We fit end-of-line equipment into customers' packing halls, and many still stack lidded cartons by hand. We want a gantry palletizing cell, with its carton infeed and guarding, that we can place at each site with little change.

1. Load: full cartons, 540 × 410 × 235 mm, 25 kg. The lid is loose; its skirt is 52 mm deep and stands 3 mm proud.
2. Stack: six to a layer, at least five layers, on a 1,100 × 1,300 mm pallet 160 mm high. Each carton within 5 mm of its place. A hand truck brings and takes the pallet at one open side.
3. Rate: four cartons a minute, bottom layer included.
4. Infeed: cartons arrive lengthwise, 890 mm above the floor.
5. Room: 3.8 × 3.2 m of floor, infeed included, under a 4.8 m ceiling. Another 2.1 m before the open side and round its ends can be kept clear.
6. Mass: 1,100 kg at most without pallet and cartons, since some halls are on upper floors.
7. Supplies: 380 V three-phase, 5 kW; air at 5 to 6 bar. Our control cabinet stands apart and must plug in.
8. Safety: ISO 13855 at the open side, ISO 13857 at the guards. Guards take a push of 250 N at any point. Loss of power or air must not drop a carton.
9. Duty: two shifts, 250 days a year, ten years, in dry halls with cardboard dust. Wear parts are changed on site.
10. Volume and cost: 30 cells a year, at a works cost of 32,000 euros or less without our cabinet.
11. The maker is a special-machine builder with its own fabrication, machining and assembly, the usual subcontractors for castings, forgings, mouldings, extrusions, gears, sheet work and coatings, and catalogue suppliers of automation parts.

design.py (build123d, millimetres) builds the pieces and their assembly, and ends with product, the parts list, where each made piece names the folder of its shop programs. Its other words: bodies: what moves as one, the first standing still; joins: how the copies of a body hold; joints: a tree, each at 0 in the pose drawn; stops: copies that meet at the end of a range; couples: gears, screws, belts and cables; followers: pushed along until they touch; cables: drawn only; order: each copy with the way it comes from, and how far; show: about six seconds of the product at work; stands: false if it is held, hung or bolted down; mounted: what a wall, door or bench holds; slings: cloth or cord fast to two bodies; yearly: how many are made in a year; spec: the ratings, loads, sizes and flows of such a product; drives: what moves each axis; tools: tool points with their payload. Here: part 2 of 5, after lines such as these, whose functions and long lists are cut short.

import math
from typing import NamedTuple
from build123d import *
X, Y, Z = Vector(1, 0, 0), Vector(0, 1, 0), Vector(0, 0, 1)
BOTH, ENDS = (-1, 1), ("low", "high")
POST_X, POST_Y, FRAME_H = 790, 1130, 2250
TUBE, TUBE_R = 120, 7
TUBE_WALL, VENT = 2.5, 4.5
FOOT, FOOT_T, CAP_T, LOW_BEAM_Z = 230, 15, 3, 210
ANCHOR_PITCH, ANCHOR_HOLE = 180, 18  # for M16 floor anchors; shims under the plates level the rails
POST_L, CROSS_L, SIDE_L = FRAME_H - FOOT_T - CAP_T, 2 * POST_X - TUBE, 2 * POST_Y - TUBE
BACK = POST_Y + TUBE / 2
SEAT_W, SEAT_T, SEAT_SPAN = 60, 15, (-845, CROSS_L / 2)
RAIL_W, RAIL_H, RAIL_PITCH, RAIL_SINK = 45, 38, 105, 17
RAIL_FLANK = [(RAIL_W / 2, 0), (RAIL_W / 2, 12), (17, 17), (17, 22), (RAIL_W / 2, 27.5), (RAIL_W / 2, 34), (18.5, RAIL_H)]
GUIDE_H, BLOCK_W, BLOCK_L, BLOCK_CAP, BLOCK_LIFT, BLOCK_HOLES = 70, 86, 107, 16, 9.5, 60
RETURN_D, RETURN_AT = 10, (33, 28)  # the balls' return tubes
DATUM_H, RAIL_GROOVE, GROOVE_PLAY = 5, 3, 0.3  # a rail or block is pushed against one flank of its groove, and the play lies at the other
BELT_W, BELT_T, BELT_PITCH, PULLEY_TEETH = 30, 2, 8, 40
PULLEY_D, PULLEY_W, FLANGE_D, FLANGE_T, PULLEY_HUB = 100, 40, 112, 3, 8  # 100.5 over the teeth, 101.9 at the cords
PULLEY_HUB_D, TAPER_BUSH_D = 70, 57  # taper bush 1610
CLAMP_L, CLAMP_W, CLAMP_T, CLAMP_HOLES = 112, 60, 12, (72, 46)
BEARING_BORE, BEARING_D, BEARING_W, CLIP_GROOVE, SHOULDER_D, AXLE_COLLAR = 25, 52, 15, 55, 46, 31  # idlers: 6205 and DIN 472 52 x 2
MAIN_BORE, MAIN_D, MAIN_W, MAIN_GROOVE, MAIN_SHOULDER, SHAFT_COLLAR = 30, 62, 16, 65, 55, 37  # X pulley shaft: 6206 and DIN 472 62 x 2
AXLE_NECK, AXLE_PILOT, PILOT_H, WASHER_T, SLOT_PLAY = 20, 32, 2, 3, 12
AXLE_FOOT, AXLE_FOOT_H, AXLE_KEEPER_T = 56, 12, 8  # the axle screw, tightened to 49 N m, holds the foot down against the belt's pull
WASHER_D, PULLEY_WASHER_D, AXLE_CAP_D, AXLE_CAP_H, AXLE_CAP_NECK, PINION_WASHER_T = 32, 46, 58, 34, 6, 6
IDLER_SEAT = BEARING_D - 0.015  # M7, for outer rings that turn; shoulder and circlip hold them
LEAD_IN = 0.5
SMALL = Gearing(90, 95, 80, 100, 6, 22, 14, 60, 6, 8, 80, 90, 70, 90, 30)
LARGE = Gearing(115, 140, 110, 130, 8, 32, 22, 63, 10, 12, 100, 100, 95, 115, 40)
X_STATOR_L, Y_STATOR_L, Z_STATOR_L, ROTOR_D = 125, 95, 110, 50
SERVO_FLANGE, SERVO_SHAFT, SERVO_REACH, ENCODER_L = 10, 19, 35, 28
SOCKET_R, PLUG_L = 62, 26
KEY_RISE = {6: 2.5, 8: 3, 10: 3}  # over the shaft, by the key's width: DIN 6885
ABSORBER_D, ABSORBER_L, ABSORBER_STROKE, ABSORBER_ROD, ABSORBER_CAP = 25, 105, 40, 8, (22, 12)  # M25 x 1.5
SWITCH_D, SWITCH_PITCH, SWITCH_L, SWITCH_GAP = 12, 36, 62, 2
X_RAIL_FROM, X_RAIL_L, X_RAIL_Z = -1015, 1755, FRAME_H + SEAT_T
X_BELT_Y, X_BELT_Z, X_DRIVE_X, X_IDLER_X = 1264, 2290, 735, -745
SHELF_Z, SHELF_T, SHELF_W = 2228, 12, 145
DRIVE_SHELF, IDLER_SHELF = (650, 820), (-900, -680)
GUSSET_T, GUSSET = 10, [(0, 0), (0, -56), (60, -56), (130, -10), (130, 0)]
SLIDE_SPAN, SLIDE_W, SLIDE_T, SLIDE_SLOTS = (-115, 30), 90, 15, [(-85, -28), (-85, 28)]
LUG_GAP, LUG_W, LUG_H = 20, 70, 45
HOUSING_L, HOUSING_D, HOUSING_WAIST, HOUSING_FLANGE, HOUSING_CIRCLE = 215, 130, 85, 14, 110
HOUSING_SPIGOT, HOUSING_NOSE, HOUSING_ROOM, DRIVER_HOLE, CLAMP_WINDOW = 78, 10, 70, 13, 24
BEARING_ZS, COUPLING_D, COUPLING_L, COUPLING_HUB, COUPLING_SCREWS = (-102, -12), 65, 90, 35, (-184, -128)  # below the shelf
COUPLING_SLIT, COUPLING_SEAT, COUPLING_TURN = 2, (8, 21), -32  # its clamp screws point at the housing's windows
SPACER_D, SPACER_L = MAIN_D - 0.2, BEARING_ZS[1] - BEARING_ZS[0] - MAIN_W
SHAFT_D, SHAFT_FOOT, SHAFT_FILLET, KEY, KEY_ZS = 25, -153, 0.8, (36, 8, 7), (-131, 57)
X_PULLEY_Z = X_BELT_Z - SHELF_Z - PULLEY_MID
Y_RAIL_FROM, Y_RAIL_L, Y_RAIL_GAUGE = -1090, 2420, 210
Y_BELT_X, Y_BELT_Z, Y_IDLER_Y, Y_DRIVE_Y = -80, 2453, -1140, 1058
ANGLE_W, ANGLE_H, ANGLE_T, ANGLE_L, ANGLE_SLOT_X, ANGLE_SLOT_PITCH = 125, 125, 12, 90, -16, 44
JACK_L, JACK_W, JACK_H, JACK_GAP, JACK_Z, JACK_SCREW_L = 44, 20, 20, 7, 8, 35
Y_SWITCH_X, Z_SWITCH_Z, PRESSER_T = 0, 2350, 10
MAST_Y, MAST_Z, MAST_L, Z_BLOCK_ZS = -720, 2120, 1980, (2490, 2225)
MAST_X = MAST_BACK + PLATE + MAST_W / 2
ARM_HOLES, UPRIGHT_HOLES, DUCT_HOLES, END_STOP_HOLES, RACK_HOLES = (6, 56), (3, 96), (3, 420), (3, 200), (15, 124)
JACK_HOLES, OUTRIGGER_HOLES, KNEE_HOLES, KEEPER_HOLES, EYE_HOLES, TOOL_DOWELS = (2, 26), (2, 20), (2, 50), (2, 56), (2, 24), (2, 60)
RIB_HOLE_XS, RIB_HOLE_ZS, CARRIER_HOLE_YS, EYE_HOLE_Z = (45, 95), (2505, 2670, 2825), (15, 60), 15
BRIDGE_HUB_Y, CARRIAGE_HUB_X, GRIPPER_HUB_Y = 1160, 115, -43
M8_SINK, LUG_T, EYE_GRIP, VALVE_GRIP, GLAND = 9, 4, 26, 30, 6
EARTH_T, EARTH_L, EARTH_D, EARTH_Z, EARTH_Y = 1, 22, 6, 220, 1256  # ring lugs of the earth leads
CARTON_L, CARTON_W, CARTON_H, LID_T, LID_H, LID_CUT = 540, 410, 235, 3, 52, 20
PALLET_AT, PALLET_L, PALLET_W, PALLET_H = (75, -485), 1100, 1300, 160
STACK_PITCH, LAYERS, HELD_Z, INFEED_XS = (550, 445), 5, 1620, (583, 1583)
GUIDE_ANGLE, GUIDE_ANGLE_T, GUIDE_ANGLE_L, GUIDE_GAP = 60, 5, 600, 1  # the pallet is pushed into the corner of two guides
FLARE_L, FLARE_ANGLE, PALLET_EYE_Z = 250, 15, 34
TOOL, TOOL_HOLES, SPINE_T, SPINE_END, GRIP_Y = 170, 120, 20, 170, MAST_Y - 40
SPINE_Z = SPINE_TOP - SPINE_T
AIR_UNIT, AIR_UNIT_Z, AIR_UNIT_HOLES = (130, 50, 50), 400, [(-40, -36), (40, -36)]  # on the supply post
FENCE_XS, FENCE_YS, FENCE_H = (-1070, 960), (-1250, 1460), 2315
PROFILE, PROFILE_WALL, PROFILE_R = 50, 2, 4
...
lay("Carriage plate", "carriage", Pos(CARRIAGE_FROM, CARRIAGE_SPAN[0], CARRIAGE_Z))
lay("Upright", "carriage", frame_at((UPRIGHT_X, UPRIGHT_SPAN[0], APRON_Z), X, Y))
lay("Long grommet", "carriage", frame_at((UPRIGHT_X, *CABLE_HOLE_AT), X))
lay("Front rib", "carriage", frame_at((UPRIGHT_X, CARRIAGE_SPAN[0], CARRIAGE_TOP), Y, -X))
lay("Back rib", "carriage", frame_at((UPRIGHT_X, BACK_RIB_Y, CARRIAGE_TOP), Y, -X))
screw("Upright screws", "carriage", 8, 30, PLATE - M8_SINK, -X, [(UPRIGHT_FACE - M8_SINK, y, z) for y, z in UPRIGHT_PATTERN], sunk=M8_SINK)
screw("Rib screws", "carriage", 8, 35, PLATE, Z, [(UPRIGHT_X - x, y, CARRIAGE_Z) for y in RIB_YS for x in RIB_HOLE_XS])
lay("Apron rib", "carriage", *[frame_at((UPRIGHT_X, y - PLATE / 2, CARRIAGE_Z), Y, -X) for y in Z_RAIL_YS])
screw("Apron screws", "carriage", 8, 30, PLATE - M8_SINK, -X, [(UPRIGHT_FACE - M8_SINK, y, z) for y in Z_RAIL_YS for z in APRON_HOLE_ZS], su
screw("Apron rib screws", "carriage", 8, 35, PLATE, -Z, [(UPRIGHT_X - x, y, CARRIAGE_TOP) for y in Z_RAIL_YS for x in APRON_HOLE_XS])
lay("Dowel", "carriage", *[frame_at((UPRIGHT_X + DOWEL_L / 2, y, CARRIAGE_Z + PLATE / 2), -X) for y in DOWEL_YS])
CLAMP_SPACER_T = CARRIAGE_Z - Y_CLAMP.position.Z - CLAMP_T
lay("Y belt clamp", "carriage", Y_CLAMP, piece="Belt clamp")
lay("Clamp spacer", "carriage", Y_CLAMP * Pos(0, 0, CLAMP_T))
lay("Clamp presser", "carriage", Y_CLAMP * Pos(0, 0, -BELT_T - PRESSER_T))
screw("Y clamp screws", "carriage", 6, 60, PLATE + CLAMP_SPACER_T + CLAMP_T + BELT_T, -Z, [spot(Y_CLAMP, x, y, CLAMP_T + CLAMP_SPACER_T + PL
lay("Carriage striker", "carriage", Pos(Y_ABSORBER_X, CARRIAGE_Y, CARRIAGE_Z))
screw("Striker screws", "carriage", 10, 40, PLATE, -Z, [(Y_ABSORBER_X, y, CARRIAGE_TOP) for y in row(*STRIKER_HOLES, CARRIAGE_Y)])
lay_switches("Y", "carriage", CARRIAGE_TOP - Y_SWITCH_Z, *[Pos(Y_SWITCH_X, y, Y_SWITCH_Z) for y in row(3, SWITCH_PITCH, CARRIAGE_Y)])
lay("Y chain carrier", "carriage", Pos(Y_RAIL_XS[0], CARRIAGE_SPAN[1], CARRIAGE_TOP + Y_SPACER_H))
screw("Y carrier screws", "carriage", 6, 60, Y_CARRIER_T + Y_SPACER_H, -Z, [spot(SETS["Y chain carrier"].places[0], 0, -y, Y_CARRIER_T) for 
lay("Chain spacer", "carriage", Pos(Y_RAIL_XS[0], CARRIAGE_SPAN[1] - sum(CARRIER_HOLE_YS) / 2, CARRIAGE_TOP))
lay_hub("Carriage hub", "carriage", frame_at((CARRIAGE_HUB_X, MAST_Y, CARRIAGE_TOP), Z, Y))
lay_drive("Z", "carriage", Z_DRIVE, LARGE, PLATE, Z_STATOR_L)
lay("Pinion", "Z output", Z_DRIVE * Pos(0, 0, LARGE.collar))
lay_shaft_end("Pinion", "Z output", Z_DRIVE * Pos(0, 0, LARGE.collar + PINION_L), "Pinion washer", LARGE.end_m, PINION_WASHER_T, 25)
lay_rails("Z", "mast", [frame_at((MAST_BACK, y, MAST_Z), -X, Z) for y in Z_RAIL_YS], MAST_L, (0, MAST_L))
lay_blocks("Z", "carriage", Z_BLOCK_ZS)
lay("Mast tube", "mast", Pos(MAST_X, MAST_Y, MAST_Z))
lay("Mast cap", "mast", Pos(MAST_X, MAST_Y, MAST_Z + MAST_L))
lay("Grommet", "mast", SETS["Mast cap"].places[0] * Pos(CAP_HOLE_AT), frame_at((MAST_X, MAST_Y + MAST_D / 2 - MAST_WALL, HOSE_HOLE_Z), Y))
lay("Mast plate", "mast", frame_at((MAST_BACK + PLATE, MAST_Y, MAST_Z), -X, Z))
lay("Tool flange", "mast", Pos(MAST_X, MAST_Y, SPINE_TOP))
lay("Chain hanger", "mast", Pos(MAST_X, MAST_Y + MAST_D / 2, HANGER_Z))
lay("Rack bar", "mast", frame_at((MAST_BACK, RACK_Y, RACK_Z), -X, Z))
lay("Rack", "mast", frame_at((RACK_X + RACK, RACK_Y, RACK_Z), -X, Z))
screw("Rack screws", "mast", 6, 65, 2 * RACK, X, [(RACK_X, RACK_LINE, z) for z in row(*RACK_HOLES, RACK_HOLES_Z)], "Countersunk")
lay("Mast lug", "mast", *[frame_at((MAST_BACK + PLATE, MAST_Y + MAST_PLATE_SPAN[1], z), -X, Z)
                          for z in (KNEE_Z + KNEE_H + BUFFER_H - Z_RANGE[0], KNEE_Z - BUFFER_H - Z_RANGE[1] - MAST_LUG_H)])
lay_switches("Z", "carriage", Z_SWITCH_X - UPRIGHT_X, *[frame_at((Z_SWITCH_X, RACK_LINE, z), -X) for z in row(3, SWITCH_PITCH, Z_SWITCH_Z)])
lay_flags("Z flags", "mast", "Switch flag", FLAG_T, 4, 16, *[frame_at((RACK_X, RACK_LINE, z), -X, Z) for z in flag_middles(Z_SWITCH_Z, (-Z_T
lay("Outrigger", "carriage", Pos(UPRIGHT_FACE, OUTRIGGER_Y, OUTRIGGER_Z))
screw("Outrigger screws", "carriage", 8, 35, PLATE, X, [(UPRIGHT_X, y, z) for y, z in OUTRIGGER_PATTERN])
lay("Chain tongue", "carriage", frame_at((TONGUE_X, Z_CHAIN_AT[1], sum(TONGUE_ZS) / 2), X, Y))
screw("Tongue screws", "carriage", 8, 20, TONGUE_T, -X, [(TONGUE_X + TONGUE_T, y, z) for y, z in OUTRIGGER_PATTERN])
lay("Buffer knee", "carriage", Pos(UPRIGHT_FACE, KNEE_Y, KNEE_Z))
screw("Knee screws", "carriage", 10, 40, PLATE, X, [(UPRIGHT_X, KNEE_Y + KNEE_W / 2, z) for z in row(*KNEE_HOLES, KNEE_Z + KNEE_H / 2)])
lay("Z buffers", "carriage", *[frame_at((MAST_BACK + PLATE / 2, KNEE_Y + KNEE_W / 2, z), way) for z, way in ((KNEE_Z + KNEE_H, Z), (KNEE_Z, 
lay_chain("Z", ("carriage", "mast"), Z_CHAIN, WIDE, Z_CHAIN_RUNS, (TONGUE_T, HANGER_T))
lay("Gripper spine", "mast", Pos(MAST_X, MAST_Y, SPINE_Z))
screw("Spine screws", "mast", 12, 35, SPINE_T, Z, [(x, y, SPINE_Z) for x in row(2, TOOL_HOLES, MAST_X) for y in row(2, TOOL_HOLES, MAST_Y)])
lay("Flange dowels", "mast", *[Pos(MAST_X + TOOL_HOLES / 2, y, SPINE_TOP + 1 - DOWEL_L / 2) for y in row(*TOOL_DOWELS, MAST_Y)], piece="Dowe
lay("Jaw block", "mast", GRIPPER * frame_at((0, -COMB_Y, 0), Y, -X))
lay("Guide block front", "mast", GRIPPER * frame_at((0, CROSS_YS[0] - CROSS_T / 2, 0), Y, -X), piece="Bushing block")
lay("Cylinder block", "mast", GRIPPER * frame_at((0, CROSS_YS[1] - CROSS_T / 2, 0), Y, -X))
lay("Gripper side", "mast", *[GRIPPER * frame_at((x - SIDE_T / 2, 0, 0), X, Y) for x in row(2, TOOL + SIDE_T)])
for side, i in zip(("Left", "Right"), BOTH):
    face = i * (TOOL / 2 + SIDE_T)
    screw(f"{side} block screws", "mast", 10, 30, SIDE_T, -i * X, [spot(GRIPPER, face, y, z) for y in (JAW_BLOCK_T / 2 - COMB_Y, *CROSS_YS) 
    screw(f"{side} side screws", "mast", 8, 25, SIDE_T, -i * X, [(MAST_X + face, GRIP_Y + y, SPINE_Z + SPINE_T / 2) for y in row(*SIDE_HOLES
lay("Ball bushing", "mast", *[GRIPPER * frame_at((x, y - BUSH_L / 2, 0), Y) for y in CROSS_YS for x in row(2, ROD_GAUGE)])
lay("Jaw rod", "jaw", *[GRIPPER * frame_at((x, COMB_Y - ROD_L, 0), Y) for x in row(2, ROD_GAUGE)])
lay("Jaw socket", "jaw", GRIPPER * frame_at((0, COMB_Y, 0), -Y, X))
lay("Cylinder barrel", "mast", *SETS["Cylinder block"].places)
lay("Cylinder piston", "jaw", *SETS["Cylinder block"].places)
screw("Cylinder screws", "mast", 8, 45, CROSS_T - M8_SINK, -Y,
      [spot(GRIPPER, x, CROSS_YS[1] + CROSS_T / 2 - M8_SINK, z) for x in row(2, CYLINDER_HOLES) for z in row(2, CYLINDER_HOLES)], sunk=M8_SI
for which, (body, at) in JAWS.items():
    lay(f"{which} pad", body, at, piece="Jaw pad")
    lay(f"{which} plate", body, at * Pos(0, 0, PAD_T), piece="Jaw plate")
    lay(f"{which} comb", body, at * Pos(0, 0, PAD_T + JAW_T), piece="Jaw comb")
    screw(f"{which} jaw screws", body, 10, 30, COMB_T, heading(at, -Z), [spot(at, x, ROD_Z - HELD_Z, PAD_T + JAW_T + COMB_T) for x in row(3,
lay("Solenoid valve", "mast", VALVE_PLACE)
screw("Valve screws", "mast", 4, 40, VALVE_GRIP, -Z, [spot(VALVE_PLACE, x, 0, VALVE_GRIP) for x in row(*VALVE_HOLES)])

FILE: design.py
lay_hub("Gripper hub", "mast", frame_at((MAST_X, MAST_Y + GRIPPER_HUB_Y, SPINE_Z), -Z, Y))

# ---- Fence: three welded panels, bolted at the back corners
LEFT, RIGHT = FENCE_XS[0] + PROFILE / 2, FENCE_XS[1] - PROFILE / 2
FRONT, CORNER, REAR = FENCE_YS[0] + PROFILE / 2, FENCE_YS[1] - 1.5 * PROFILE, FENCE_YS[1] - PROFILE / 2
BAR_YS, BAR_XS = row(SIDE_BARS, BAR_PITCH, (FRONT + CORNER) / 2), row(BACK_BARS, BAR_PITCH, (LEFT + RIGHT) / 2)
LANE_YS = [y for y in BAR_YS if BED_Y - LEG_GAUGE / 2 - LEG / 2 < y < INNER_TIE_Y + LEG / 2]
COVER_YS = [y for y in BAR_YS if abs(y - BED_Y) < BEARER_L / 2 + BAR_D and y not in LANE_YS]
PANELS = {"Left": ((LEFT, FRONT), (LEFT, CORNER), Y, [(LEFT, y) for y in BAR_YS]),
          "Right": ((RIGHT, FRONT), (RIGHT, CORNER), Y, [(RIGHT, y) for y in BAR_YS if y not in LANE_YS + COVER_YS]),
          "Back": ((LEFT, REAR), (RIGHT, REAR), X, [(x, REAR) for x in BAR_XS])}
for side, (start, end, way, bars) in PANELS.items():
    lay(f"{side} first post", "frame", frame_at((*start, SHOE_T), Z, -way), piece="Right end post" if side == "Right" else "Left end post")
    lay(f"{side} last post", "frame", frame_at((*end, SHOE_T), Z, way), piece="Right end post" if side == "Back" else "Fence corner post")
    lay(f"{side} top rail", "frame", frame_at(Vector(*start, FENCE_H - PROFILE / 2) - way * PROFILE / 2, way, Z), piece="Back top rail" if side == "Back" else "Side top rail")
    lay(f"{side} mid rail", "frame", frame_at(Vector(*start, MID_RAIL_Z) + way * PROFILE / 2, way, Z))
    lay(f"{side} low rail", "frame", frame_at(Vector(*start, LOW_RAIL_Z) + way * PROFILE / 2, way, Z))
    lay(f"{side} bars", "frame", *[Pos(x, y, BAR_FOOT) for x, y in bars], piece="Fence bar")
    lay(f"{side} shoes", "frame", Pos(*start, 0) * Rot(0, 0, 180 if side == "Back" else 0), Pos(*end, 0), piece="Fence shoe")  # clear of the back panel's own rail
lay("Upper bar", "frame", *[Pos(RIGHT, y, UPPER_BAR_FOOT) for y in LANE_YS])
lay("Hanging bar", "frame", *[Pos(RIGHT, y, HANGING_BAR_FOOT) for y in COVER_YS])
lay("Stub bar", "frame", *[Pos(RIGHT, y, BAR_FOOT) for y in COVER_YS])
lay("Stub plugs", "frame", *[Pos(RIGHT, y, STUB_TOP) for y in COVER_YS], piece="Tube plug")
# Panes: the panel, low (0) or high (1), and from where to where along the panel
SIDE_WIDTH = (FRONT + PROFILE / 2 + PANE_PLAY, CORNER - PROFILE / 2 - PANE_PLAY)
BACK_WIDTH = (LEFT + PROFILE / 2 + PANE_PLAY, RIGHT - PROFILE / 2 - PANE_PLAY)
PANES = {"Left low pane": ("Left", 0, *SIDE_WIDTH), "Left high pane": ("Left", 1, *SIDE_WIDTH),
         "Right low pane": ("Right", 0, SIDE_WIDTH[0], INFEED_GAP[0]), "Right rear pane": ("Right", 0, INFEED_GAP[1], SIDE_WIDTH[1]), "Right high pane": ("Right", 1, *SIDE_WIDTH),
         "Back low pane": ("Back", 0, *BACK_WIDTH), "Back high pane": ("Back", 1, *BACK_WIDTH)}
for label, (side, high, start, end) in PANES.items():
    along, foot = (start + end) / 2, PANE_ZS[high][0]
    point, way = {"Left": ((LEFT - BAR_D / 2, along, foot), -X), "Right": ((RIGHT + BAR_D / 2, along, foot), X), "Back": ((along, REAR + BAR_D / 2, foot), Y)}[side]
    lay(label, "frame", frame_at(point, Z, way), piece="Side high pane" if high and side != "Back" else None)
INSIDE = PROFILE - PROFILE_WALL  # heads and nuts go in through the far wall and bear on the wall at the joint
screw("Fence bolts", "frame", 8, 16, 2 * PROFILE_WALL, -Y, [(x, FENCE_YS[1] - INSIDE, z) for x in (LEFT, RIGHT) for z in FENCE_BOLT_ZS], sunk=INSIDE)
lay("Fence nuts", "frame", *[frame_at((x, CORNER - PROFILE / 2 + INSIDE, z), -Y) for x in (LEFT, RIGHT) for z in FENCE_BOLT_ZS], piece="Nut M8")
for side, x, way in (("Left", LEFT, X), ("Right", RIGHT, -X)):
    lay(f"{side} curtain", "frame", frame_at(Vector(x, FRONT, CURTAIN_ZS[0]) + way * (PROFILE + CURTAIN) / 2, Z, way), piece="Light curtain")
    screw(f"{side} curtain screws", "frame", 8, 16, PROFILE_WALL, way, [Vector(x, FRONT, z) + way * (INSIDE - PROFILE / 2) for z in FENCE_BOLT_ZS], sunk=INSIDE)
    lay(f"{side} stay", "frame", frame_at((x, STAY_Y, MID_RAIL_Z - PROFILE / 2 - STAY_T), Z, way))
screw("Stay screws", "frame", 6, 20, STAY_T, Z, [SETS[f"{side} stay"].places[0].position for side in ("Left", "Right")])
# The right scanner looks along the front and the right fence; the left one stands behind its post and looks along the left fence
lay("Scanner ledge", "frame", *[frame_at((x, FRONT, LEDGE_Z), Z, i * (X - Y)) for x, i in zip((LEFT, RIGHT), BOTH)])
lay("Safety scanner", "frame", *[at * Pos(LASER_REACH, 0, LEDGE_T) for at in places("Scanner ledge")])
screw("Scanner screws", "frame", 4, 12, LUG_T, -Z, [spot(at, x, 0, LUG_T) for at in places("Safety scanner") for x in row(*LASER_HOLES)], "Button")
STOP_BUTTON = frame_at((FENCE_XS[0], STOP_BUTTON_Y, MID_RAIL_Z), -X, Y)
lay("Stop button box", "frame", STOP_BUTTON)
lay("Stop button head", "frame", STOP_BUTTON * Pos(0, 0, STOP_BOX_H))
screw("Stop button screws", "frame", 4, 16, LUG_T, X, [spot(STOP_BUTTON, x, 0, LUG_T) for x in row(2, 2 * BAR_PITCH)], "Button")
lay("Connector box", "frame", Pos(POST_X, BACK, BOX_Z))
screw("Box screws", "frame", 4, 16, LUG_T, -Y, [(POST_X, BACK + LUG_T, BOX_Z + z) for z in (-10, BOX[2] + 10)], "Button")
lay("Cable duct", "frame", Pos(POST_X, BACK, DUCT_ZS[0]))
screw("Duct screws", "frame", 4, 12, 2, -Y, [(POST_X, BACK + 2, z) for z in row(*DUCT_HOLES, sum(DUCT_ZS) / 2)], "Button")
AIR_PLACE = frame_at((POST_X - TUBE / 2, POST_Y, AIR_UNIT_Z), -X, -Y)
lay("Air service unit", "frame", AIR_PLACE)
screw("Air unit screws", "frame", 4, 16, LUG_T, X, [spot(AIR_PLACE, x, y, LUG_T) for x, y in AIR_UNIT_HOLES], "Button")
rivet_nuts("Stay screws", "Stop button screws", "Box screws", "Duct screws", "Air unit screws")

# ---- Conveyor: a welded table outside the fence, whose ties are bolted to a trestle inside
LEG_YS, WEB_YS = row(2, LEG_GAUGE, BED_Y), row(2, BED_W, BED_Y)
FLANGE_YS = row(2, BED_W + 2 * FLANGE_HOLE, BED_Y)
ROLLER_XS = row(ROLLERS, ROLLER_PITCH, sum(BED_SPAN) / 2)
LEG_SPOTS = [(x, y) for x in LEG_XS for y in LEG_YS]
lay("Trestle leg", "frame", Pos(*LEG_SPOTS[0], LEG_Z))
lay("Conveyor leg", "frame", *[Pos(x, y, LEG_Z) for x, y in LEG_SPOTS[1:]])
lay("Leg plugs", "frame", *[Pos(x, y, LEG_Z - END_PLUG_T) for x, y in LEG_SPOTS], piece="Tube end plate")
lay("Levelling foot", "frame", *[Pos(x, y, 0) for x, y in LEG_SPOTS])
lay("Foot nuts", "frame", *[frame_at((x, y, LEG_Z - END_PLUG_T), -Z) for x, y in LEG_SPOTS], piece="Nut M16")
lay("Trestle tie", "frame", frame_at((LEG_XS[0], LEG_YS[0] + LEG / 2, TIE_Z), Y, Z))
lay("Cross tie", "frame", *[frame_at((x, LEG_YS[0] + LEG / 2, TIE_Z), Y, Z) for x in LEG_XS[1:]])
lay("Long tie", "frame", *[frame_at((LEG_XS[1] + LEG / 2, y, TIE_Z), X, Z) for y in LEG_YS])
INNER_TIE_YS = (LEG_YS[0], INNER_TIE_Y)
lay("Inner tie", "frame", *[frame_at((LEG_XS[0] + LEG / 2 + END_PLUG_T, y, TIE_Z), X, Z) for y in INNER_TIE_YS])
lay("Tie plugs", "frame", *[frame_at((LEG_XS[0] + LEG / 2, y, TIE_Z), X, Z) for y in INNER_TIE_YS], piece="Tube end plate")
screw("Tie bolts", "frame", 16, 25, LEG_WALL, X, [(LEG_XS[0] + LEG / 2 - LEG_WALL, y, TIE_Z) for y in INNER_TIE_YS], sunk=LEG - LEG_WALL)
lay("Trestle bearer", "frame", frame_at((LEG_XS[0], BED_Y, BED_Z - BEARER_T), Z, Y))
lay("Bearer", "frame", *[frame_at((x, BED_Y, BED_Z - BEARER_T), Z, Y) for x in LEG_XS[1:]])

# Sides of the bed: the piece, near (0) or far (1), from x, to x
BED_SIDES = {"Near channel": (None, 0, *BED_SPAN), "Far channel": (None, 1, POST_GAP[1], BED_SPAN[1]), "Far inner channel": (None, 1, BED_SPAN[0], POST_GAP[0]),
             "Near inner cover": (None, 0, BED_SPAN[0], COVER_SEAMS[0] - SEAM), "Near middle cover": (None, 0, COVER_SEAMS[0], COVER_SEAMS[1] - SEAM),
             "Far inner cover": (None, 1, BED_SPAN[0], POST_GAP[1] - SEAM), "Far middle cover": (None, 1, POST_GAP[1], COVER_SEAMS[1] - SEAM),
             "Near end cover": ("End cover", 0, COVER_SEAMS[1], BED_SPAN[1]), "Far end cover": ("End cover", 1, COVER_SEAMS[1], BED_SPAN[1])}
for label, (piece, far, x0, x1) in BED_SIDES.items():
    lay(label, "frame", frame_at((x0, WEB_YS[1], BED_Z), X, Y) if far else frame_at((x1, WEB_YS[0], BED_Z), -X, -Y), piece=piece)
screw("Channel bolts", "frame", 8, 20, BEARER_T + CHANNEL_T, Z, [(x, y, BED_Z - BEARER_T) for x in LEG_XS for y in FLANGE_YS])
lay("Channel nuts", "frame", *[Pos(x, y, BED_Z + CHANNEL_T) for x in LEG_XS for y in FLANGE_YS], piece="Nut M8")
lay("Belt guard", "frame", frame_at((GUARD_SPAN[0], WEB_YS[0], BED_Z), X, Y))
KEPT_YS = {"Near keeper": [y for y in COVER_YS if y < BED_Y], "Far keeper": [y for y in COVER_YS if y > BED_Y]}
for label, ys in KEPT_YS.items():
    lay(label, "frame", Pos(RIGHT, sum(ys) / len(ys), BED_Z - KEEPER_T))
screw("Keeper bolts", "frame", 6, 20, KEEPER_T + CHANNEL_T, Z, [(x, y, BED_Z - KEEPER_T) for x in row(*KEEPER_HOLES, RIGHT) for y in FLANGE_YS])
lay("Keeper nuts", "frame", *[Pos(x, y, BED_Z + CHANNEL_T) for x in row(*KEEPER_HOLES, RIGHT) for y in FLANGE_YS], piece="Nut M6")
screw("Cover screws", "frame", 4, 12, COVER_T, -Z, [(x, FLANGE_YS[far], COVER_Z) for label, (_, far, x0, x1) in BED_SIDES.items() if "cover" in label
                                                   for x in (x0 + COVER_HOLE, (POST_GAP[0] if label == "Far inner cover" else x1) - COVER_HOLE)], "Button")
rivet_nuts("Cover screws")
for k, x in enumerate(ROLLER_XS):
    at, kind = frame_at((x, WEB_YS[0], ROLLER_Z), Y, X), "Short roller" if k == SHORT_ROLLER else "Roller"
    lay(f"Axle {k}", "frame", at, piece=f"{kind} axle")
    lay(f"Roller {k}", f"roller {k + 1}", at, piece=f"{kind} tube")
lay("Roller belt", "frame", *[frame_at((x + ROLLER_PITCH / 2, WEB_YS[0] + LANES[k % 2] + LOOP_W / 2, ROLLER_Z), Y, X) for k, x in enumerate(ROLLER_XS[:-1])])
lay("Roller lug", "frame", frame_at((ROLLER_XS[SHORT_ROLLER], WEB_YS[0] + SHORT_ROLLER_L, TIE_Z + LEG / 2), Y, Z))
screw("Near axle screws", "frame", 8, 20, CHANNEL_T, Y, [(x, WEB_YS[0] - CHANNEL_T, ROLLER_Z) for x in ROLLER_XS])
screw("Far axle screws", "frame", 8, 20, CHANNEL_T, -Y, [(x, WEB_YS[1] + CHANNEL_T, ROLLER_Z) for k, x in enumerate(ROLLER_XS) if k != SHORT_ROLLER])
screw("Lug screw", "frame", 8, 20, GEARMOTOR_PLATE[2], -Y, [(ROLLER_XS[SHORT_ROLLER], WEB_YS[0] + SHORT_ROLLER_L + GEARMOTOR_PLATE[2], ROLLER_Z)])
GEARMOTOR = frame_at((ROLLER_XS[DRIVEN_ROLLER], GEARMOTOR_Y, GEARMOTOR_Z), -Y, X)
MOTOR_LANE, MOTOR_PULLEY_W = GEARMOTOR_Y - WEB_YS[0] - LANES[2] - LOOP_W / 2, 18
lay("Gearmotor plate", "frame", GEARMOTOR)
lay("Gearmotor case", "frame", GEARMOTOR)
lay("Gearmotor shaft", "conveyor drive", GEARMOTOR)
screw("Gearmotor screws", "frame", 6, 20, GEARMOTOR_PLATE[2], Y, [spot(GEARMOTOR, x, y, GEARMOTOR_PLATE[2]) for x, y in ring(GEARMOTOR_CIRCLE)])
lay("Motor pulley", "conveyor drive", GEARMOTOR * Pos(0, 0, MOTOR_LANE))
lay_shaft_end("Motor pulley", "conveyor drive", GEARMOTOR * Pos(0, 0, MOTOR_LANE + MOTOR_PULLEY_W / 2), "Pulley washer", 8)
lay("Motor belt", "frame", GEARMOTOR * Pos(0, 0, MOTOR_LANE))
lay("End stop", "frame", frame_at((LEG_XS[0], BED_Y + END_STOP_W / 2, BED_Z), -Y, X))
screw("End stop screws", "frame", 8, 12, END_STOP_T, -Z, [(LEG_XS[0], y, BED_Z + END_STOP_T) for y in row(*END_STOP_HOLES, BED_Y)])
EYE_X = LEG_XS[0] + END_STOP[1][0] - END_STOP_T / 2
lay("Photo eye", "frame", *[Pos(EYE_X, y, EYE_Z) for y in row(2, EYE_GAUGE, BED_Y)])
screw("Eye screws", "frame", 4, 30, EYE_GRIP, X, [(EYE_X - EYE_GRIP, y + offset, EYE_Z + EYE_HOLE_Z) for y in row(2, EYE_GAUGE, BED_Y) for offset in row(*EYE_HOLES)])
lay("Stand post", "frame", Pos(STAND_X, FLANGE_YS[1], BED_Z + CHANNEL_T))
screw("Stand screw", "frame", 8, 16, CHANNEL_T, Z, [(STAND_X, FLANGE_YS[1], BED_Z)])
lay("Stand arm", "frame", frame_at((STAND_X - STAND_TAIL, FLANGE_YS[1] - STAND_OFFSET, STAND_Z), X))
SCANNER_AT = Vector(STAND_X + STAND_REACH, SCANNER_Y, STAND_Z + STAND_OFFSET)
lay("Stand boom", "frame", frame_at(SCANNER_AT, Y))
lay("Cross clamp", "frame", frame_at((STAND_X, FLANGE_YS[1] - STAND_OFFSET / 2, STAND_Z), Y, X), Pos(SCANNER_AT.X, FLANGE_YS[1] - STAND_OFFSET, STAND_Z + STAND_OFFSET / 2))
for k, (at, i) in enumerate((at, i) for at in SETS["Cross clamp"].places for i in BOTH):
    screw(f"Clamp screw {k}", "frame", 6, 12, 0, heading(at, -i * Z), [spot(at, 0, 0, i * CROSS_CLAMP[2] / 2)], "Set")
lay("Carton scanner", "frame", Pos(SCANNER_AT))

# ---- Earth: frame, fence and conveyor each have a screw of their own, on a bare spot
EARTHS = {"Frame": (frame_at((POST_X, BACK, EARTH_Z), Y, Z), 16), "Fence": (frame_at((RIGHT - PROFILE / 2, EARTH_Y, LOW_RAIL_Z), -X, Z), 16),
          "Conveyor": (frame_at((LEG_XS[0], POST_Y, BED_Z - BEARER_T), -Z, X), 8)}
for what, (at, length) in EARTHS.items():
    lay(f"{what} earth lug", "frame", at, piece="Earth lug")
    screw(f"{what} earth screw", "frame", 6, length, EARTH_T, heading(at, -Z), [spot(at, 0, 0, EARTH_T)])
rivet_nuts("Frame earth screw", "Fence earth screw")

# ---- Pallet and cartons
SIDE_GUIDE = frame_at((PALLET_AT[0] - PALLET_L / 2 - GUIDE_GAP, PALLET_AT[1] - GUIDE_ANGLE_L / 2, 0), Y, -X)
BACK_GUIDE_Y = PALLET_AT[1] + PALLET_W / 2 + GUIDE_GAP
lay("Pallet guide", "frame", frame_at((PALLET_AT[0] - GUIDE_ANGLE_L / 2, BACK_GUIDE_Y, 0), X, Y), SIDE_GUIDE)
lay("Guide flare", "frame", SIDE_GUIDE * Rot(0, -FLARE_ANGLE, 0) * Pos(0, 0, -FLARE_L))
PALLET_EYE = frame_at((PALLET_AT[0], BACK_GUIDE_Y + GUIDE_ANGLE_T, PALLET_EYE_Z), Z, -Y)
lay("Pallet eye", "frame", PALLET_EYE, piece="Photo eye")
screw("Pallet eye screws", "frame", 4, 30, EYE_GRIP, -Y, [spot(PALLET_EYE, -EYE_GRIP, y, EYE_HOLE_Z) for y in row(*EYE_HOLES)])
lay("Pallet", "frame", Pos(*PALLET_AT, 0))
for layer in range(LAYERS):
    lay(f"Layer {layer}", "frame", *[Pos(x, y, PALLET_H + layer * CARTON_H) for x in row(2, STACK_PITCH[0], PALLET_AT[0]) for y in row(3, STACK_PITCH[1], PALLET_AT[1])], piece="Carton")
for label, x in zip(("Waiting carton", "Arriving carton"), INFEED_XS):
    lay(label, label.lower(), Pos(x, BED_Y, INFEED_Z), piece="Carton")
lay("Held carton", "held carton", Pos(MAST_X, GRIP_Y, HELD_Z), piece="Carton")


# ======== Features that many pieces share ========
UP, DOWN = (Align.CENTER, Align.CENTER, Align.MIN), (Align.CENTER, Align.CENTER, Align.MAX)
CUT = Mode.SUBTRACT


def seen_from(own, label):
    """The places of a set in the coordinates of the first copy of another."""
    back = SETS[own].places[0].inverse()
    return [back * place for place in SETS[label].places]


def round_bar(d, z0, z1, mode=Mode.ADD):
    with Locations((0, 0, z0)):
        Cylinder(d / 2, z1 - z0, align=UP, mode=mode)


def seat(d, z0, z1):
    """A through bore with a lead-in at its upper mouth."""
    round_bar(d, z0, z1, CUT)
    with Locations((0, 0, z1)):
        Cone(d / 2, d / 2 + LEAD_IN, LEAD_IN, align=DOWN, mode=CUT)


def blind_thread(m, depth):
    """A thread down from z = 0, with the tap drill three pitches deeper."""
    round_bar(m, -depth, 0, CUT)
    round_bar(TAP_DRILL[m], -depth - math.ceil(3 * PITCH[m]), 0, CUT)


def clearance_holes(own, *labels):
    for label in labels:
        s = SCREWS[label]
        with Locations(*seen_from(own, label)):
            round_bar(CLEARANCE[s.m], -s.grip, 0, CUT)
            if s.sunk:
                round_bar(COUNTERBORE[s.m], 0, s.sunk, CUT)
            if s.head == "Countersunk":
                Cone(s.m / 2, 1.125 * s.m, 0.625 * s.m, align=DOWN, mode=CUT)


def tapped_holes(own, *labels, through=None):
    """Threads for these screws: through so thick a wall, or blind and two pitches past the tip."""
    for label in labels:
        s = SCREWS[label]
        with Locations(*[place * Pos(0, 0, -s.grip) for place in seen_from(own, label)]):
            if through:
                round_bar(s.m, -through, 0, CUT)
            else:
                blind_thread(s.m, math.ceil(s.length - s.grip + 2 * PITCH[s.m]))


def tap_room(own, *labels, through, wall):
    """Holes in a tube's wall for the drill and tap that come through the plate welded on it"""
    for label in labels:
        s = SCREWS[label]
        with Locations(*[place * Pos(0, 0, -s.grip - through) for place in seen_from(own, label)]):
            round_bar(s.m + TAP_PLAY, -wall, 0, CUT)


def rivet_holes(own, *labels):
    for label in labels:
        s = SCREWS[label]
        d, length = RIVET_NUT[s.m]
        with Locations(*seen_from(own, label)):
            round_bar(d, -s.grip - length, -s.grip, CUT)


def buffer_threads(own, label):
    with Locations(*seen_from(own, label)):
        blind_thread(8, 13)


def switch_threads(own, label):
    """M12 x 1, right through."""
    with Locations(*seen_from(own, label)):
        round_bar(SWITCH_D, 0, SWITCH_L, CUT)


def absorber_threads(own, label):
    """M25 x 1.5, right through."""
    with Locations(*seen_from(own, label)):
        round_bar(ABSORBER_D, -ABSORBER_L, 0, CUT)

def keyed_bore(d, key, z0, z1):
    """A bore with its keyway to DIN 6885, toward +x."""
    round_bar(d, z0, z1, CUT)
    with Locations((0, 0, z0)):
        Box(d / 2 + KEY_RISE[key] + 0.3, key, z1 - z0, align=(Align.MIN, Align.CENTER, Align.MIN), mode=CUT)


def keyed_shaft(d, key, z0, z1):
    round_bar(d - 0.02, z0, z1)
    with Locations((0, 0, z0 + 5)):
        Box(d / 2 + KEY_RISE[key], key - 0.02, z1 - z0 - 9, align=(Align.MIN, Align.CENTER, Align.MIN))


def outline(points, plane=Plane.XY):
    with BuildSketch(plane) as sketch:
        Polygon(*points, align=None)
    return sketch.sketch


def box_section(w, h, wall, r):
    with BuildSketch() as sketch:
        RectangleRounded(w, h, r)
        RectangleRounded(w - 2 * wall, h - 2 * wall, r - wall, mode=CUT)
    return sketch.sketch


def angle_section(w, h, wall):
    return outline([(0, 0), (w, 0), (w, wall), (wall, wall), (wall, h), (0, h)])


def bend_radius(t):
    return t if t < 3 else 1.5 * t


def folded_section(line, t):
    """Sheet of thickness t along a middle line with rounded bends."""
    with BuildSketch() as sketch:
        with BuildLine():
            FilletPolyline(*line, radius=bend_radius(t) + t / 2)
        trace(line_width=t)
    return sketch.sketch


def rail_section(play=0):
    half = [(y + play, z + play * (z == RAIL_H)) for y, z in RAIL_FLANK]
    return outline([*half, *[(-y, z) for y, z in reversed(half)]], Plane.YZ)


def glands(d, way, *points):
    """Where leads and hoses enter a bought unit."""
    with Locations(*[frame_at(point, way) for point in points]):
        round_bar(d, 0, GLAND)


def vent(side, wall, along):
    """Lets the air out of a tube that is welded shut."""
    with Locations(frame_at((-side / 2, 0, along), X)):
        round_bar(VENT, 0, wall, CUT)


# ======== Frame ========
def make_foot_plate():
    with BuildPart() as plate:
        with BuildSketch():
            RectangleRounded(FOOT, FOOT, 5)
            with GridLocations(ANCHOR_PITCH, ANCHOR_PITCH, 2, 2):
                Circle(ANCHOR_HOLE / 2, mode=CUT)
        extrude(amount=FOOT_T)
    return plate.part


def frame_tube(length, own=None, *screws):
    with BuildPart() as tube:
        extrude(box_section(TUBE, TUBE, TUBE_WALL, TUBE_R), length)
        vent(TUBE, TUBE_WALL, TUBE / 2)
        rivet_holes(own, *screws)
    return tube.part


def make_post():
    return frame_tube(POST_L)


def make_supply_post():
    return frame_tube(POST_L, "Supply post", "Box screws", "Duct screws", "Frame earth screw", "Air unit screws")


def cross_beam(own, *screws):
    with BuildPart() as beam:
        add(frame_tube(CROSS_L, own, *screws))
        tap_room(own, "X rail screws", through=SEAT_T, wall=TUBE_WALL)
    return beam.part


def make_front_beam():
    return cross_beam("Front beam")


def make_back_beam():
    return cross_beam("Back beam", "X flags screws", "X tray screws")


def make_side_beam():
    return frame_tube(SIDE_L)


def tube_cap(w, h, r, t):
    """Set back 1 all round for its seam."""
    with BuildPart() as cap:
        with BuildSketch():
            RectangleRounded(w - 2, h - 2, r - 1)
        extrude(amount=t)
    return cap.part


def make_post_cap():
    return tube_cap(TUBE, TUBE, TUBE_R, CAP_T)


def make_rail_seat():
    """The front rail is set parallel to the back one in the play of its screws, and tightened once the bridge gives the gauge."""
    with BuildPart() as strip:
        Box(SEAT_SPAN[1] - SEAT_SPAN[0], SEAT_W, SEAT_T, align=UP)
        tapped_holes("Rail seat", "X rail screws", through=SEAT_T)
    return strip.part


def make_datum_seat():
    """The back rail is pushed against its shoulder."""
    with BuildPart() as strip:
        add(make_rail_seat())
        with Locations((0, (SEAT_W + RAIL_W) / 4, SEAT_T)):
            Box(SEAT_SPAN[1] - SEAT_SPAN[0], (SEAT_W - RAIL_W) / 2, DATUM_H, align=UP)
    return strip.part


def make_drive_shelf():
    with BuildPart() as shelf:
        Box(DRIVE_SHELF[1] - DRIVE_SHELF[0], SHELF_W, SHELF_T, align=Align.MIN)
        with Locations(seen_from("Drive shelf", "Drive housing")[0] * Rot(180, 0, 0)):
            seat(HOUSING_SPIGOT, -SHELF_T, 0)
        clearance_holes("Drive shelf", "Housing screws")
    return shelf.part


def make_idler_shelf():
    with BuildPart() as shelf:
        Box(IDLER_SHELF[1] - IDLER_SHELF[0], SHELF_W, SHELF_T, align=Align.MIN)
        tapped_holes("Idler shelf", "Slide screws", through=SHELF_T)
    return shelf.part


def make_shelf_gusset():
    with BuildPart() as gusset:
        extrude(outline(GUSSET), GUSSET_T)
        absorber_threads("Shelf gusset", "X absorbers")
    return gusset.part


# ======== Linear guides (bought) ========
def guide_rail(length):
    with BuildPart() as rail:
        extrude(rail_section(), length, dir=X)
        with Locations(*[(x, 0, RAIL_H) for x in rail_holes(length)]):
            CounterBoreHole(7, COUNTERBORE[12] / 2, RAIL_SINK, RAIL_H)
    return rail.part


def make_x_rail():
    return guide_rail(X_RAIL_L)


def make_y_rail():
    return guide_rail(Y_RAIL_L)


def make_z_rail():
    return guide_rail(MAST_L)


def return_tubes(mode):
    with Locations(*[frame_at((0, j * RETURN_AT[0], RETURN_AT[1]), X) for j in BOTH]):
        Cylinder(RETURN_D / 2, BLOCK_L, mode=mode)


def make_guide_block():
    """Without its balls"""
    with BuildPart() as block:
        with Locations((0, 0, BLOCK_LIFT)):
            Box(BLOCK_L, BLOCK_W, GUIDE_H - BLOCK_LIFT, align=UP)
        chamfer(block.edges().filter_by(Axis.X), 1.5)
        extrude(rail_section(0.04), BLOCK_L, both=True, mode=CUT)
        return_tubes(CUT)
        with GridLocations(BLOCK_HOLES, BLOCK_HOLES, 2, 2):
            round_bar(10, GUIDE_H - 19, GUIDE_H, CUT)
    return block.part


def make_guide_block_caps():
    """Both end caps of a block, and the tubes that carry the balls from one to the other."""
    with BuildPart() as caps:
        with Locations(*[(x, 0, BLOCK_LIFT) for x in row(2, BLOCK_L + BLOCK_CAP)]):
            Box(BLOCK_CAP, BLOCK_W - 2, GUIDE_H - BLOCK_LIFT - 3, align=UP)
        chamfer(caps.edges().filter_by(Axis.X), 4)
        extrude(rail_section(0.04), BLOCK_L, both=True, mode=CUT)
        return_tubes(Mode.ADD)
        with Locations(*[frame_at((i * (BLOCK_L / 2 + BLOCK_CAP), 0, 53), -i * X) for i in BOTH]):
            round_bar(9, 0, 6, CUT)  # grease ports
    return caps.part


# ======== Servos and reducers (bought) ========
def reducer_case(g):
    with BuildPart() as case:
        Box(g.side, g.side, g.length, align=DOWN)
        chamfer(case.edges().filter_by(Axis.Z), 6)
        with BuildSketch(Plane.XY.offset(-25)):  # the round ring gear between the two square flanges
            Rectangle(g.side, g.side)
            Circle(g.side / 2 - 0.5, mode=CUT)
        extrude(amount=55 - g.length, mode=CUT)
        round_bar(g.spigot - 0.04, 0, 5)
        chamfer(case.edges().group_by(Axis.Z)[-1], LEAD_IN)
        round_bar(g.shaft + 10.06, -25, 5, CUT)
        round_bar(g.side - 22, 45 - g.length, -25, CUT)
        round_bar(40.06, -g.length, -25, CUT)
        round_bar(g.servo_spigot, -g.length, 4 - g.length, CUT)
        with Locations(*ring(g.circle)):
            round_bar(g.m, -18, 0, CUT)
        with Locations(*ring(g.servo_circle)):
            round_bar(g.m, -g.length, 18 - g.length, CUT)
    return case.part


def reducer_output(g):
    """The planet carrier with its keyed shaft."""
    with BuildPart() as output:
        round_bar(g.side - 24, 45.05 - g.length, -25.05)
        round_bar(g.shaft + 10, -26, g.collar)
        keyed_shaft(g.shaft, g.key, g.collar, g.reach)
        chamfer(output.edges().group_by(Axis.Z)[-1], LEAD_IN)
        round_bar(g.end_m, g.reach - 20, g.reach, CUT)
        round_bar(13, 45 - g.length, 62 - g.length, CUT)
    return output.part


def reducer_sun(g):
    """The sun pinion with the hub that takes the servo's shaft."""
    with BuildPart() as sun:
        round_bar(40, 6 - g.length, 44 - g.length)
        round_bar(12, 44 - g.length, 61.95 - g.length)
        keyed_bore(SERVO_SHAFT, 6, -g.length, SERVO_REACH - g.length)
    return sun.part


def make_reducer_90_case():
    return reducer_case(SMALL)


def make_reducer_90_output():
    return reducer_output(SMALL)


def make_reducer_90_sun():
    return reducer_sun(SMALL)


def make_reducer_115_case():
    return reducer_case(LARGE)


def make_reducer_115_output():
    return reducer_output(LARGE)


def make_reducer_115_sun():
    return reducer_sun(LARGE)


def servo_section(g):
    """Round, with four flutes for the driver."""
    with BuildSketch() as sketch:
        Circle(g.servo_d / 2)
        with Locations(*ring(g.servo_circle)):
            Circle(g.m + 2, mode=CUT)
    return sketch.sketch


def servo_socket(z):
    with Locations(frame_at((0, 0, z), X)):
        round_bar(22, 34, SOCKET_R)
        round_bar(16, SOCKET_R - 11, SOCKET_R, CUT)


def servo_stator(g, length):
    with BuildPart() as stator:
        Box(g.servo_side, g.servo_side, SERVO_FLANGE, align=DOWN)
        chamfer(stator.edges().filter_by(Axis.Z), 4)
        extrude(Pos(0, 0, -length) * servo_section(g), length - SERVO_FLANGE)
        round_bar(g.servo_spigot - 0.04, 0, 3)
        chamfer(stator.edges().group_by(Axis.Z)[-1], LEAD_IN)
        servo_socket(ENCODER_L / 2 - length)
        round_bar(20.06, -length, 3, CUT)
        round_bar(ROTOR_D + 1, 18 - length, -18, CUT)
        with Locations(*ring(g.servo_circle)):
            round_bar(CLEARANCE[g.m], -SERVO_FLANGE, 0, CUT)
    return stator.part


def servo_rotor(g, length):
    """Shaft, magnets, brake disc and code disc."""
    with BuildPart() as rotor:
        round_bar(20, -length - g.brake - 10, 4)
        keyed_shaft(SERVO_SHAFT, 6, 4, SERVO_REACH)
        chamfer(rotor.edges().group_by(Axis.Z)[-1], LEAD_IN)
        round_bar(ROTOR_D, 18.05 - length, -18.05)
        round_bar(66, -length - 12, -length - 4)
        round_bar(40, -length - g.brake - 12, -length - g.brake - 10)
    return rotor.part


def servo_brake(g):
    with BuildPart() as brake:
        extrude(servo_section(g), -g.brake)
        round_bar(22, -g.brake, 0, CUT)
        round_bar(68, -12.3, 0, CUT)
    return brake.part


def servo_encoder():
    with BuildPart() as encoder:
        round_bar(74, -ENCODER_L, 0)
        fillet(encoder.edges().group_by(Axis.Z)[0], 2.5)
        servo_socket(-ENCODER_L / 2)
        round_bar(44, -14, 0, CUT)
    return encoder.part


def make_x_servo_stator():
    return servo_stator(SMALL, X_STATOR_L)


def make_y_servo_stator():
    return servo_stator(SMALL, Y_STATOR_L)


def make_z_servo_stator():
    return servo_stator(LARGE, Z_STATOR_L)


def make_x_servo_rotor():
    return servo_rotor(SMALL, X_STATOR_L)


def make_y_servo_rotor():
    return servo_rotor(SMALL, Y_STATOR_L)


def make_z_servo_rotor():
    return servo_rotor(LARGE, Z_STATOR_L)


def make_x_servo_encoder():
    return servo_encoder()


def make_y_servo_encoder():
    return servo_encoder()


def make_z_servo_encoder():
    return servo_encoder()


def make_x_servo_brake():
    return servo_brake(SMALL)


def make_y_servo_brake():
    return servo_brake(SMALL)


def make_z_servo_brake():
    return servo_brake(LARGE)


def make_servo_plug():
    with BuildPart() as plug:
        revolve(outline([(0, -8), (8, -8), (8, 0), (11, 0), (11, 12), (9, 13), (7, PLUG_L), (0, PLUG_L)], Plane.XZ), Axis.Z)
    return plug.part


# ======== Belt drives ========
CLIP_Z = BEARING_ZS[1] + MAIN_W
HOUSING_OUTSIDE = [(HOUSING_SPIGOT / 2 - 0.02 - LEAD_IN, HOUSING_NOSE), (HOUSING_SPIGOT / 2 - 0.02, HOUSING_NOSE - LEAD_IN), (HOUSING_SPIGOT / 2 - 0.02, 0), (HOUSING_D / 2, 0),
                   (HOUSING_D / 2, -HOUSING_FLANGE), (HOUSING_WAIST / 2, -HOUSING_FLANGE), (HOUSING_WAIST / 2, HOUSING_FLANGE - HOUSING_L),
                   (HOUSING_D / 2, HOUSING_FLANGE - HOUSING_L), (HOUSING_D / 2, -HOUSING_L)]
HOUSING_LOWER_BORE = [(SMALL.spigot / 2 + LEAD_IN, -HOUSING_L), (SMALL.spigot / 2, LEAD_IN - HOUSING_L), (SMALL.spigot / 2, 6 - HOUSING_L),
                      (HOUSING_ROOM / 2, 6 - HOUSING_L), (HOUSING_ROOM / 2, BEARING_ZS[0] - 6), (MAIN_SHOULDER / 2, BEARING_ZS[0] - 6)]


def bearing_bore(floor, mouth, d, shoulder):
    """A seat for ball bearings, from its lead-in down to its shoulder."""
    return [(d / 2 + LEAD_IN, mouth), (d / 2, mouth - LEAD_IN), (d / 2, floor), (shoulder / 2, floor)]


HOUSING_UPPER_BORE = bearing_bore(BEARING_ZS[0], HOUSING_NOSE, MAIN_D, MAIN_SHOULDER)


def make_drive_housing():
    with BuildPart() as housing:
        revolve(outline([*HOUSING_OUTSIDE, *HOUSING_LOWER_BORE, *reversed(HOUSING_UPPER_BORE)], Plane.XZ), Axis.Z)
        round_bar(MAIN_GROOVE, CLIP_Z, CLIP_Z + 2.15, CUT)
        tapped_holes("Drive housing", "Housing screws", through=HOUSING_FLANGE)
        clearance_holes("Drive housing", "X reducer screws")
        with Locations(*ring(SMALL.circle)):
            round_bar(DRIVER_HOLE, -HOUSING_FLANGE, 0, CUT)  # the driver's way to the reducer screws
        with Locations(*[frame_at((0, 0, z), X) for z in COUPLING_SCREWS]):
            round_bar(CLAMP_WINDOW, 0, HOUSING_WAIST, CUT)  # and to the coupling's clamp screws
    return housing.part


JOURNAL, MAIN_JOURNAL, SHAFT_END = BEARING_BORE / 2 - 0.005, MAIN_BORE / 2 + 0.005, SHAFT_D / 2 - 0.01  # radii: k6 in rings that turn, g6 in standing rings and in hubs
SHAFT_TOP, PULLEY_SHOULDER = X_PULLEY_Z + SMALL.reach, X_PULLEY_Z + SMALL.collar
SHAFT_UPPER = [(SHAFT_END - LEAD_IN, SHAFT_TOP), (SHAFT_END, SHAFT_TOP - LEAD_IN), (SHAFT_END, PULLEY_SHOULDER), (MAIN_JOURNAL - 0.3, PULLEY_SHOULDER),
               (MAIN_JOURNAL, PULLEY_SHOULDER - 0.3), (MAIN_JOURNAL, BEARING_ZS[1]), (SHAFT_COLLAR / 2, BEARING_ZS[1])]
SHAFT_LOWER = [(SHAFT_END - LEAD_IN, SHAFT_FOOT), (SHAFT_END, SHAFT_FOOT + LEAD_IN), (SHAFT_END, BEARING_ZS[0] - 4), (MAIN_JOURNAL - LEAD_IN, BEARING_ZS[0] - 4),
               (MAIN_JOURNAL, BEARING_ZS[0] - 4 + LEAD_IN), (MAIN_JOURNAL, BEARING_ZS[0] + MAIN_W), (SHAFT_COLLAR / 2, BEARING_ZS[0] + MAIN_W)]


def make_drive_shaft():
    """The belt puts 5.5 kN on its upper bearing, which lasts 49 million turns, and 80 MPa into its journal."""
    with BuildPart() as shaft:
        with BuildSketch(Plane.XZ) as half:
            Polygon((0, SHAFT_TOP), *SHAFT_UPPER, *reversed(SHAFT_LOWER), (0, SHAFT_FOOT), align=None)
            fillet([half.vertices().sort_by_distance(end[k])[0] for end in (SHAFT_UPPER, SHAFT_LOWER) for k in (2, 5)], SHAFT_FILLET)
        revolve(axis=Axis.Z)
        with BuildSketch(*seen_from("Drive shaft", "Shaft key")):
            SlotOverall(*KEY[:2])
        extrude(amount=KEY[2], mode=CUT)
        with Locations((0, 0, SHAFT_TOP)):
            blind_thread(SMALL.end_m, 18)
    return shaft.part


def make_bearing_spacer():
    """Between the outer rings."""
    return disc(SPACER_D, MAIN_SHOULDER, SPACER_L)


def make_shaft_key():
    with BuildPart() as key:
        with BuildSketch():
            SlotOverall(*KEY[:2])
        extrude(amount=KEY[2])
    return key.part


def make_coupling():
    step = SMALL.reach - SMALL.collar
    with BuildPart() as coupling:
        round_bar(COUPLING_D - 4, 0, COUPLING_L)  # the spider between two hubs
        for z in (0, COUPLING_L - COUPLING_HUB):
            round_bar(COUPLING_D, z, z + COUPLING_HUB)
            with Locations(Pos(0, 0, z) * Rot(0, 0, COUPLING_TURN)):
                Box(COUPLING_SLIT, COUPLING_D, COUPLING_HUB, align=(Align.CENTER, Align.MIN, Align.MIN), mode=CUT)
        keyed_bore(SMALL.shaft, SMALL.key, 0, step)
        keyed_bore(SHAFT_D, KEY[1], step, COUPLING_L)
        clearance_holes("Coupling", "Coupling screws")
        tapped_holes("Coupling", "Coupling screws", through=COUPLING_D / 2)
    return coupling.part


def toothed_pulley(bore, key):
    """Its taper bush clamps the shaft; the two are drawn as one"""
    foot = -PULLEY_W / 2 - PULLEY_HUB
    with BuildPart() as pulley:
        with BuildSketch():
            Circle(PULLEY_D / 2)
            with PolarLocations(PULLEY_D / 2 - 1, PULLEY_TEETH):
                Circle(2.5, mode=CUT)
        extrude(amount=PULLEY_W / 2 - FLANGE_T, both=True)
        round_bar(FLANGE_D, PULLEY_W / 2 - FLANGE_T, PULLEY_W / 2)
        round_bar(FLANGE_D, -PULLEY_W / 2, FLANGE_T - PULLEY_W / 2)
        round_bar(PULLEY_HUB_D, foot, 0)
        keyed_bore(bore, key, -PULLEY_W, PULLEY_W)
        with Locations((0, 0, foot)):
            Cone(bore / 2 + 1, bore / 2, 1, align=UP, mode=CUT)
        with Locations((0, 0, PULLEY_W / 2 - 2)):  # the bush's seam and its two screws
            add(disc(TAPER_BUSH_D + 1, TAPER_BUSH_D, 2), mode=CUT)
            with GridLocations(0, TAPER_BUSH_D, 1, 2):
                round_bar(9.5, 0, 2, CUT)
    return pulley.part


def make_toothed_pulley():
    return toothed_pulley(SMALL.shaft, SMALL.key)


def make_shaft_pulley():
    return toothed_pulley(SHAFT_D, KEY[1])


def make_idler_pulley():
    half, inner = PULLEY_W / 2, PULLEY_W / 2 - FLANGE_T
    with BuildPart() as idler:
        revolve(outline([*bearing_bore(-BEARING_W, half, IDLER_SEAT, SHOULDER_D), (SHOULDER_D / 2, -half), (FLANGE_D / 2, -half), (FLANGE_D / 2, -inner), (PULLEY_D / 2, -inner),
                         (PULLEY_D / 2, inner), (FLANGE_D / 2, inner), (FLANGE_D / 2, half)], Plane.XZ), Axis.Z)
        round_bar(CLIP_GROOVE, BEARING_W, BEARING_W + 2.15, CUT)
    return idler.part


AXLE_TOP = AXLE_NECK + 2 * BEARING_W - 0.5  # short of the rings, so that the washer clamps them
AXLE_UPPER = [(JOURNAL - LEAD_IN, AXLE_TOP), (JOURNAL, AXLE_TOP - LEAD_IN), (JOURNAL, AXLE_NECK), (AXLE_COLLAR / 2, AXLE_NECK),
              (AXLE_COLLAR / 2, AXLE_FOOT_H), (AXLE_FOOT / 2, AXLE_FOOT_H)]
AXLE_LOWER = [(AXLE_PILOT / 2 - 0.02 - LEAD_IN, 0.2 - PILOT_H), (AXLE_PILOT / 2 - 0.02, 0.2 - PILOT_H + LEAD_IN), (AXLE_PILOT / 2 - 0.02, 0), (AXLE_FOOT / 2, 0)]


def make_idler_axle():
    with BuildPart() as axle:
        revolve(outline([(CLEARANCE[10] / 2, AXLE_TOP), *AXLE_UPPER, *reversed(AXLE_LOWER), (CLEARANCE[10] / 2, AXLE_LOWER[0][1])], Plane.XZ), Axis.Z)
    return axle.part


def make_idler_slide():
    with BuildPart() as slide:
        with BuildSketch():
            with Locations((sum(SLIDE_SPAN) / 2, 0)):
                RectangleRounded(SLIDE_SPAN[1] - SLIDE_SPAN[0], SLIDE_W, 5)
            with Locations(*SLIDE_SLOTS):
                SlotCenterToCenter(SLOT_PLAY, CLEARANCE[8], mode=CUT)
        extrude(amount=SLIDE_T)
        seat(AXLE_PILOT, SLIDE_T - PILOT_H, SLIDE_T)
        tapped_holes("Idler slide", "X axle screw", through=SLIDE_T)
        with Locations(frame_at((SLIDE_SPAN[0], 0, SLIDE_T / 2), -X)):
            blind_thread(8, 22)  # the pull screw, with room to draw in
    return slide.part


def make_pull_lug():
    with BuildPart() as lug:
        Box(LUG_W, LUG_H, SHELF_T, align=(Align.CENTER, Align.MIN, Align.MIN))
        chamfer(lug.edges().filter_by(Axis.Z).group_by(Axis.Y)[-1], 6)
        clearance_holes("Pull lug", "Pull screw")
    return lug.part


def make_idler_angle():
    with BuildPart() as angle:
        extrude(angle_section(ANGLE_W, ANGLE_H, ANGLE_T), ANGLE_L)
        with BuildSketch(*[Plane(place.position, x_dir=Z, z_dir=Y) for place in seen_from("Idler angle", "Angle washers")]):
            SlotCenterToCenter(SLOT_PLAY, CLEARANCE[8])
        extrude(amount=-ANGLE_T, mode=CUT)
        with Locations(*seen_from("Idler angle", "Y axle")):
            seat(AXLE_PILOT, -PILOT_H, 0)
        tapped_holes("Idler angle", "Y axle screw", through=ANGLE_T)
    return angle.part


def make_jack_block():
    with BuildPart() as block:
        Box(JACK_L, JACK_W, JACK_H, align=UP)
        clearance_holes("Jack block", "Jack block screws")
        tapped_holes("Jack block", "Jack screw", through=JACK_W)
    return block.part


def belt(centres, d, width, t):
    """A closed band without teeth or ribs; a timing belt really has two ends, which meet under its clamp"""
    with BuildPart() as band:
        with BuildSketch():
            SlotCenterToCenter(centres, d + 2 * t)
            SlotCenterToCenter(centres, d, mode=CUT)
        extrude(amount=width / 2, both=True)
    return band.part


def make_x_belt():
    return belt(X_DRIVE_X - X_IDLER_X, PULLEY_D, BELT_W, BELT_T)


def make_y_belt():
    return belt(Y_DRIVE_Y - Y_IDLER_Y, PULLEY_D, BELT_W, BELT_T)


def clamp_plate(t, hole):
    with BuildPart() as plate:
        Box(CLAMP_L, CLAMP_W, t, align=UP)
        with Locations(*CLAMP_PATTERN):
            round_bar(hole, 0, t, CUT)
    return plate.part


def make_belt_clamp():
    with BuildPart() as clamp:
        add(clamp_plate(CLAMP_T, CLEARANCE[6]))
        with Locations(*[frame_at((x, 0, 1), Y) for x in row(CLAMP_L // BELT_PITCH, BELT_PITCH)]):
            Cylinder(2.5, BELT_W + 2, mode=CUT)
    return clamp.part


def make_clamp_spacer():
    return clamp_plate(CLAMP_SPACER_T, CLEARANCE[6])


def make_clamp_presser():
    return clamp_plate(PRESSER_T, 6)


def disc(outer, inner, height):
    with BuildPart() as part:
        with BuildSketch():
            Circle(outer / 2)
            Circle(inner / 2, mode=CUT)
        extrude(amount=height)
    return part.part


AXLE_CAP = [(WASHER_D / 2, 0), (WASHER_D / 2, AXLE_CAP_NECK), (AXLE_CAP_D / 2, AXLE_CAP_NECK), (AXLE_CAP_D / 2, AXLE_CAP_H - 2), (AXLE_CAP_D / 2 - 2, AXLE_CAP_H)]


def make_axle_cap():
    """Clamps the inner rings of the upright idler and keeps dust off them."""
    with BuildPart() as cap:
        revolve(outline([(0, 0), *AXLE_CAP, (0, AXLE_CAP_H)], Plane.XZ), Axis.Z)
        round_bar(CLEARANCE[10], 0, AXLE_CAP_H, CUT)
        round_bar(COUNTERBORE[10], AXLE_KEEPER_T, AXLE_CAP_H, CUT)
    return cap.part


def make_axle_washer():
    return disc(WASHER_D, CLEARANCE[10], AXLE_KEEPER_T)


def make_pulley_washer():
    return disc(PULLEY_WASHER_D, CLEARANCE[8], WASHER_T)


def make_pinion_washer():
    return disc(45, CLEARANCE[12], PINION_WASHER_T)


def inner_ring(bore, land, width, edge):
    """The bearings are sealed on both sides; balls, cage and seals are merged into the rings"""
    with BuildPart() as inner:
        add(disc(land, bore, width))
        chamfer(inner.edges().filter_by(GeomType.CIRCLE).sort_by(SortBy.RADIUS)[:2], edge)
    return inner.part


def outer_ring(d, land, width, edge):
    with BuildPart() as outer:
        add(disc(d, land, width))
        chamfer(outer.edges().filter_by(GeomType.CIRCLE).sort_by(SortBy.RADIUS)[-2:], edge)
    return outer.part


def make_bearing_inner_ring():
    return inner_ring(BEARING_BORE, 33.6, BEARING_W, LEAD_IN)


def make_bearing_outer_ring():
    return outer_ring(BEARING_D, 34.1, BEARING_W, LEAD_IN)
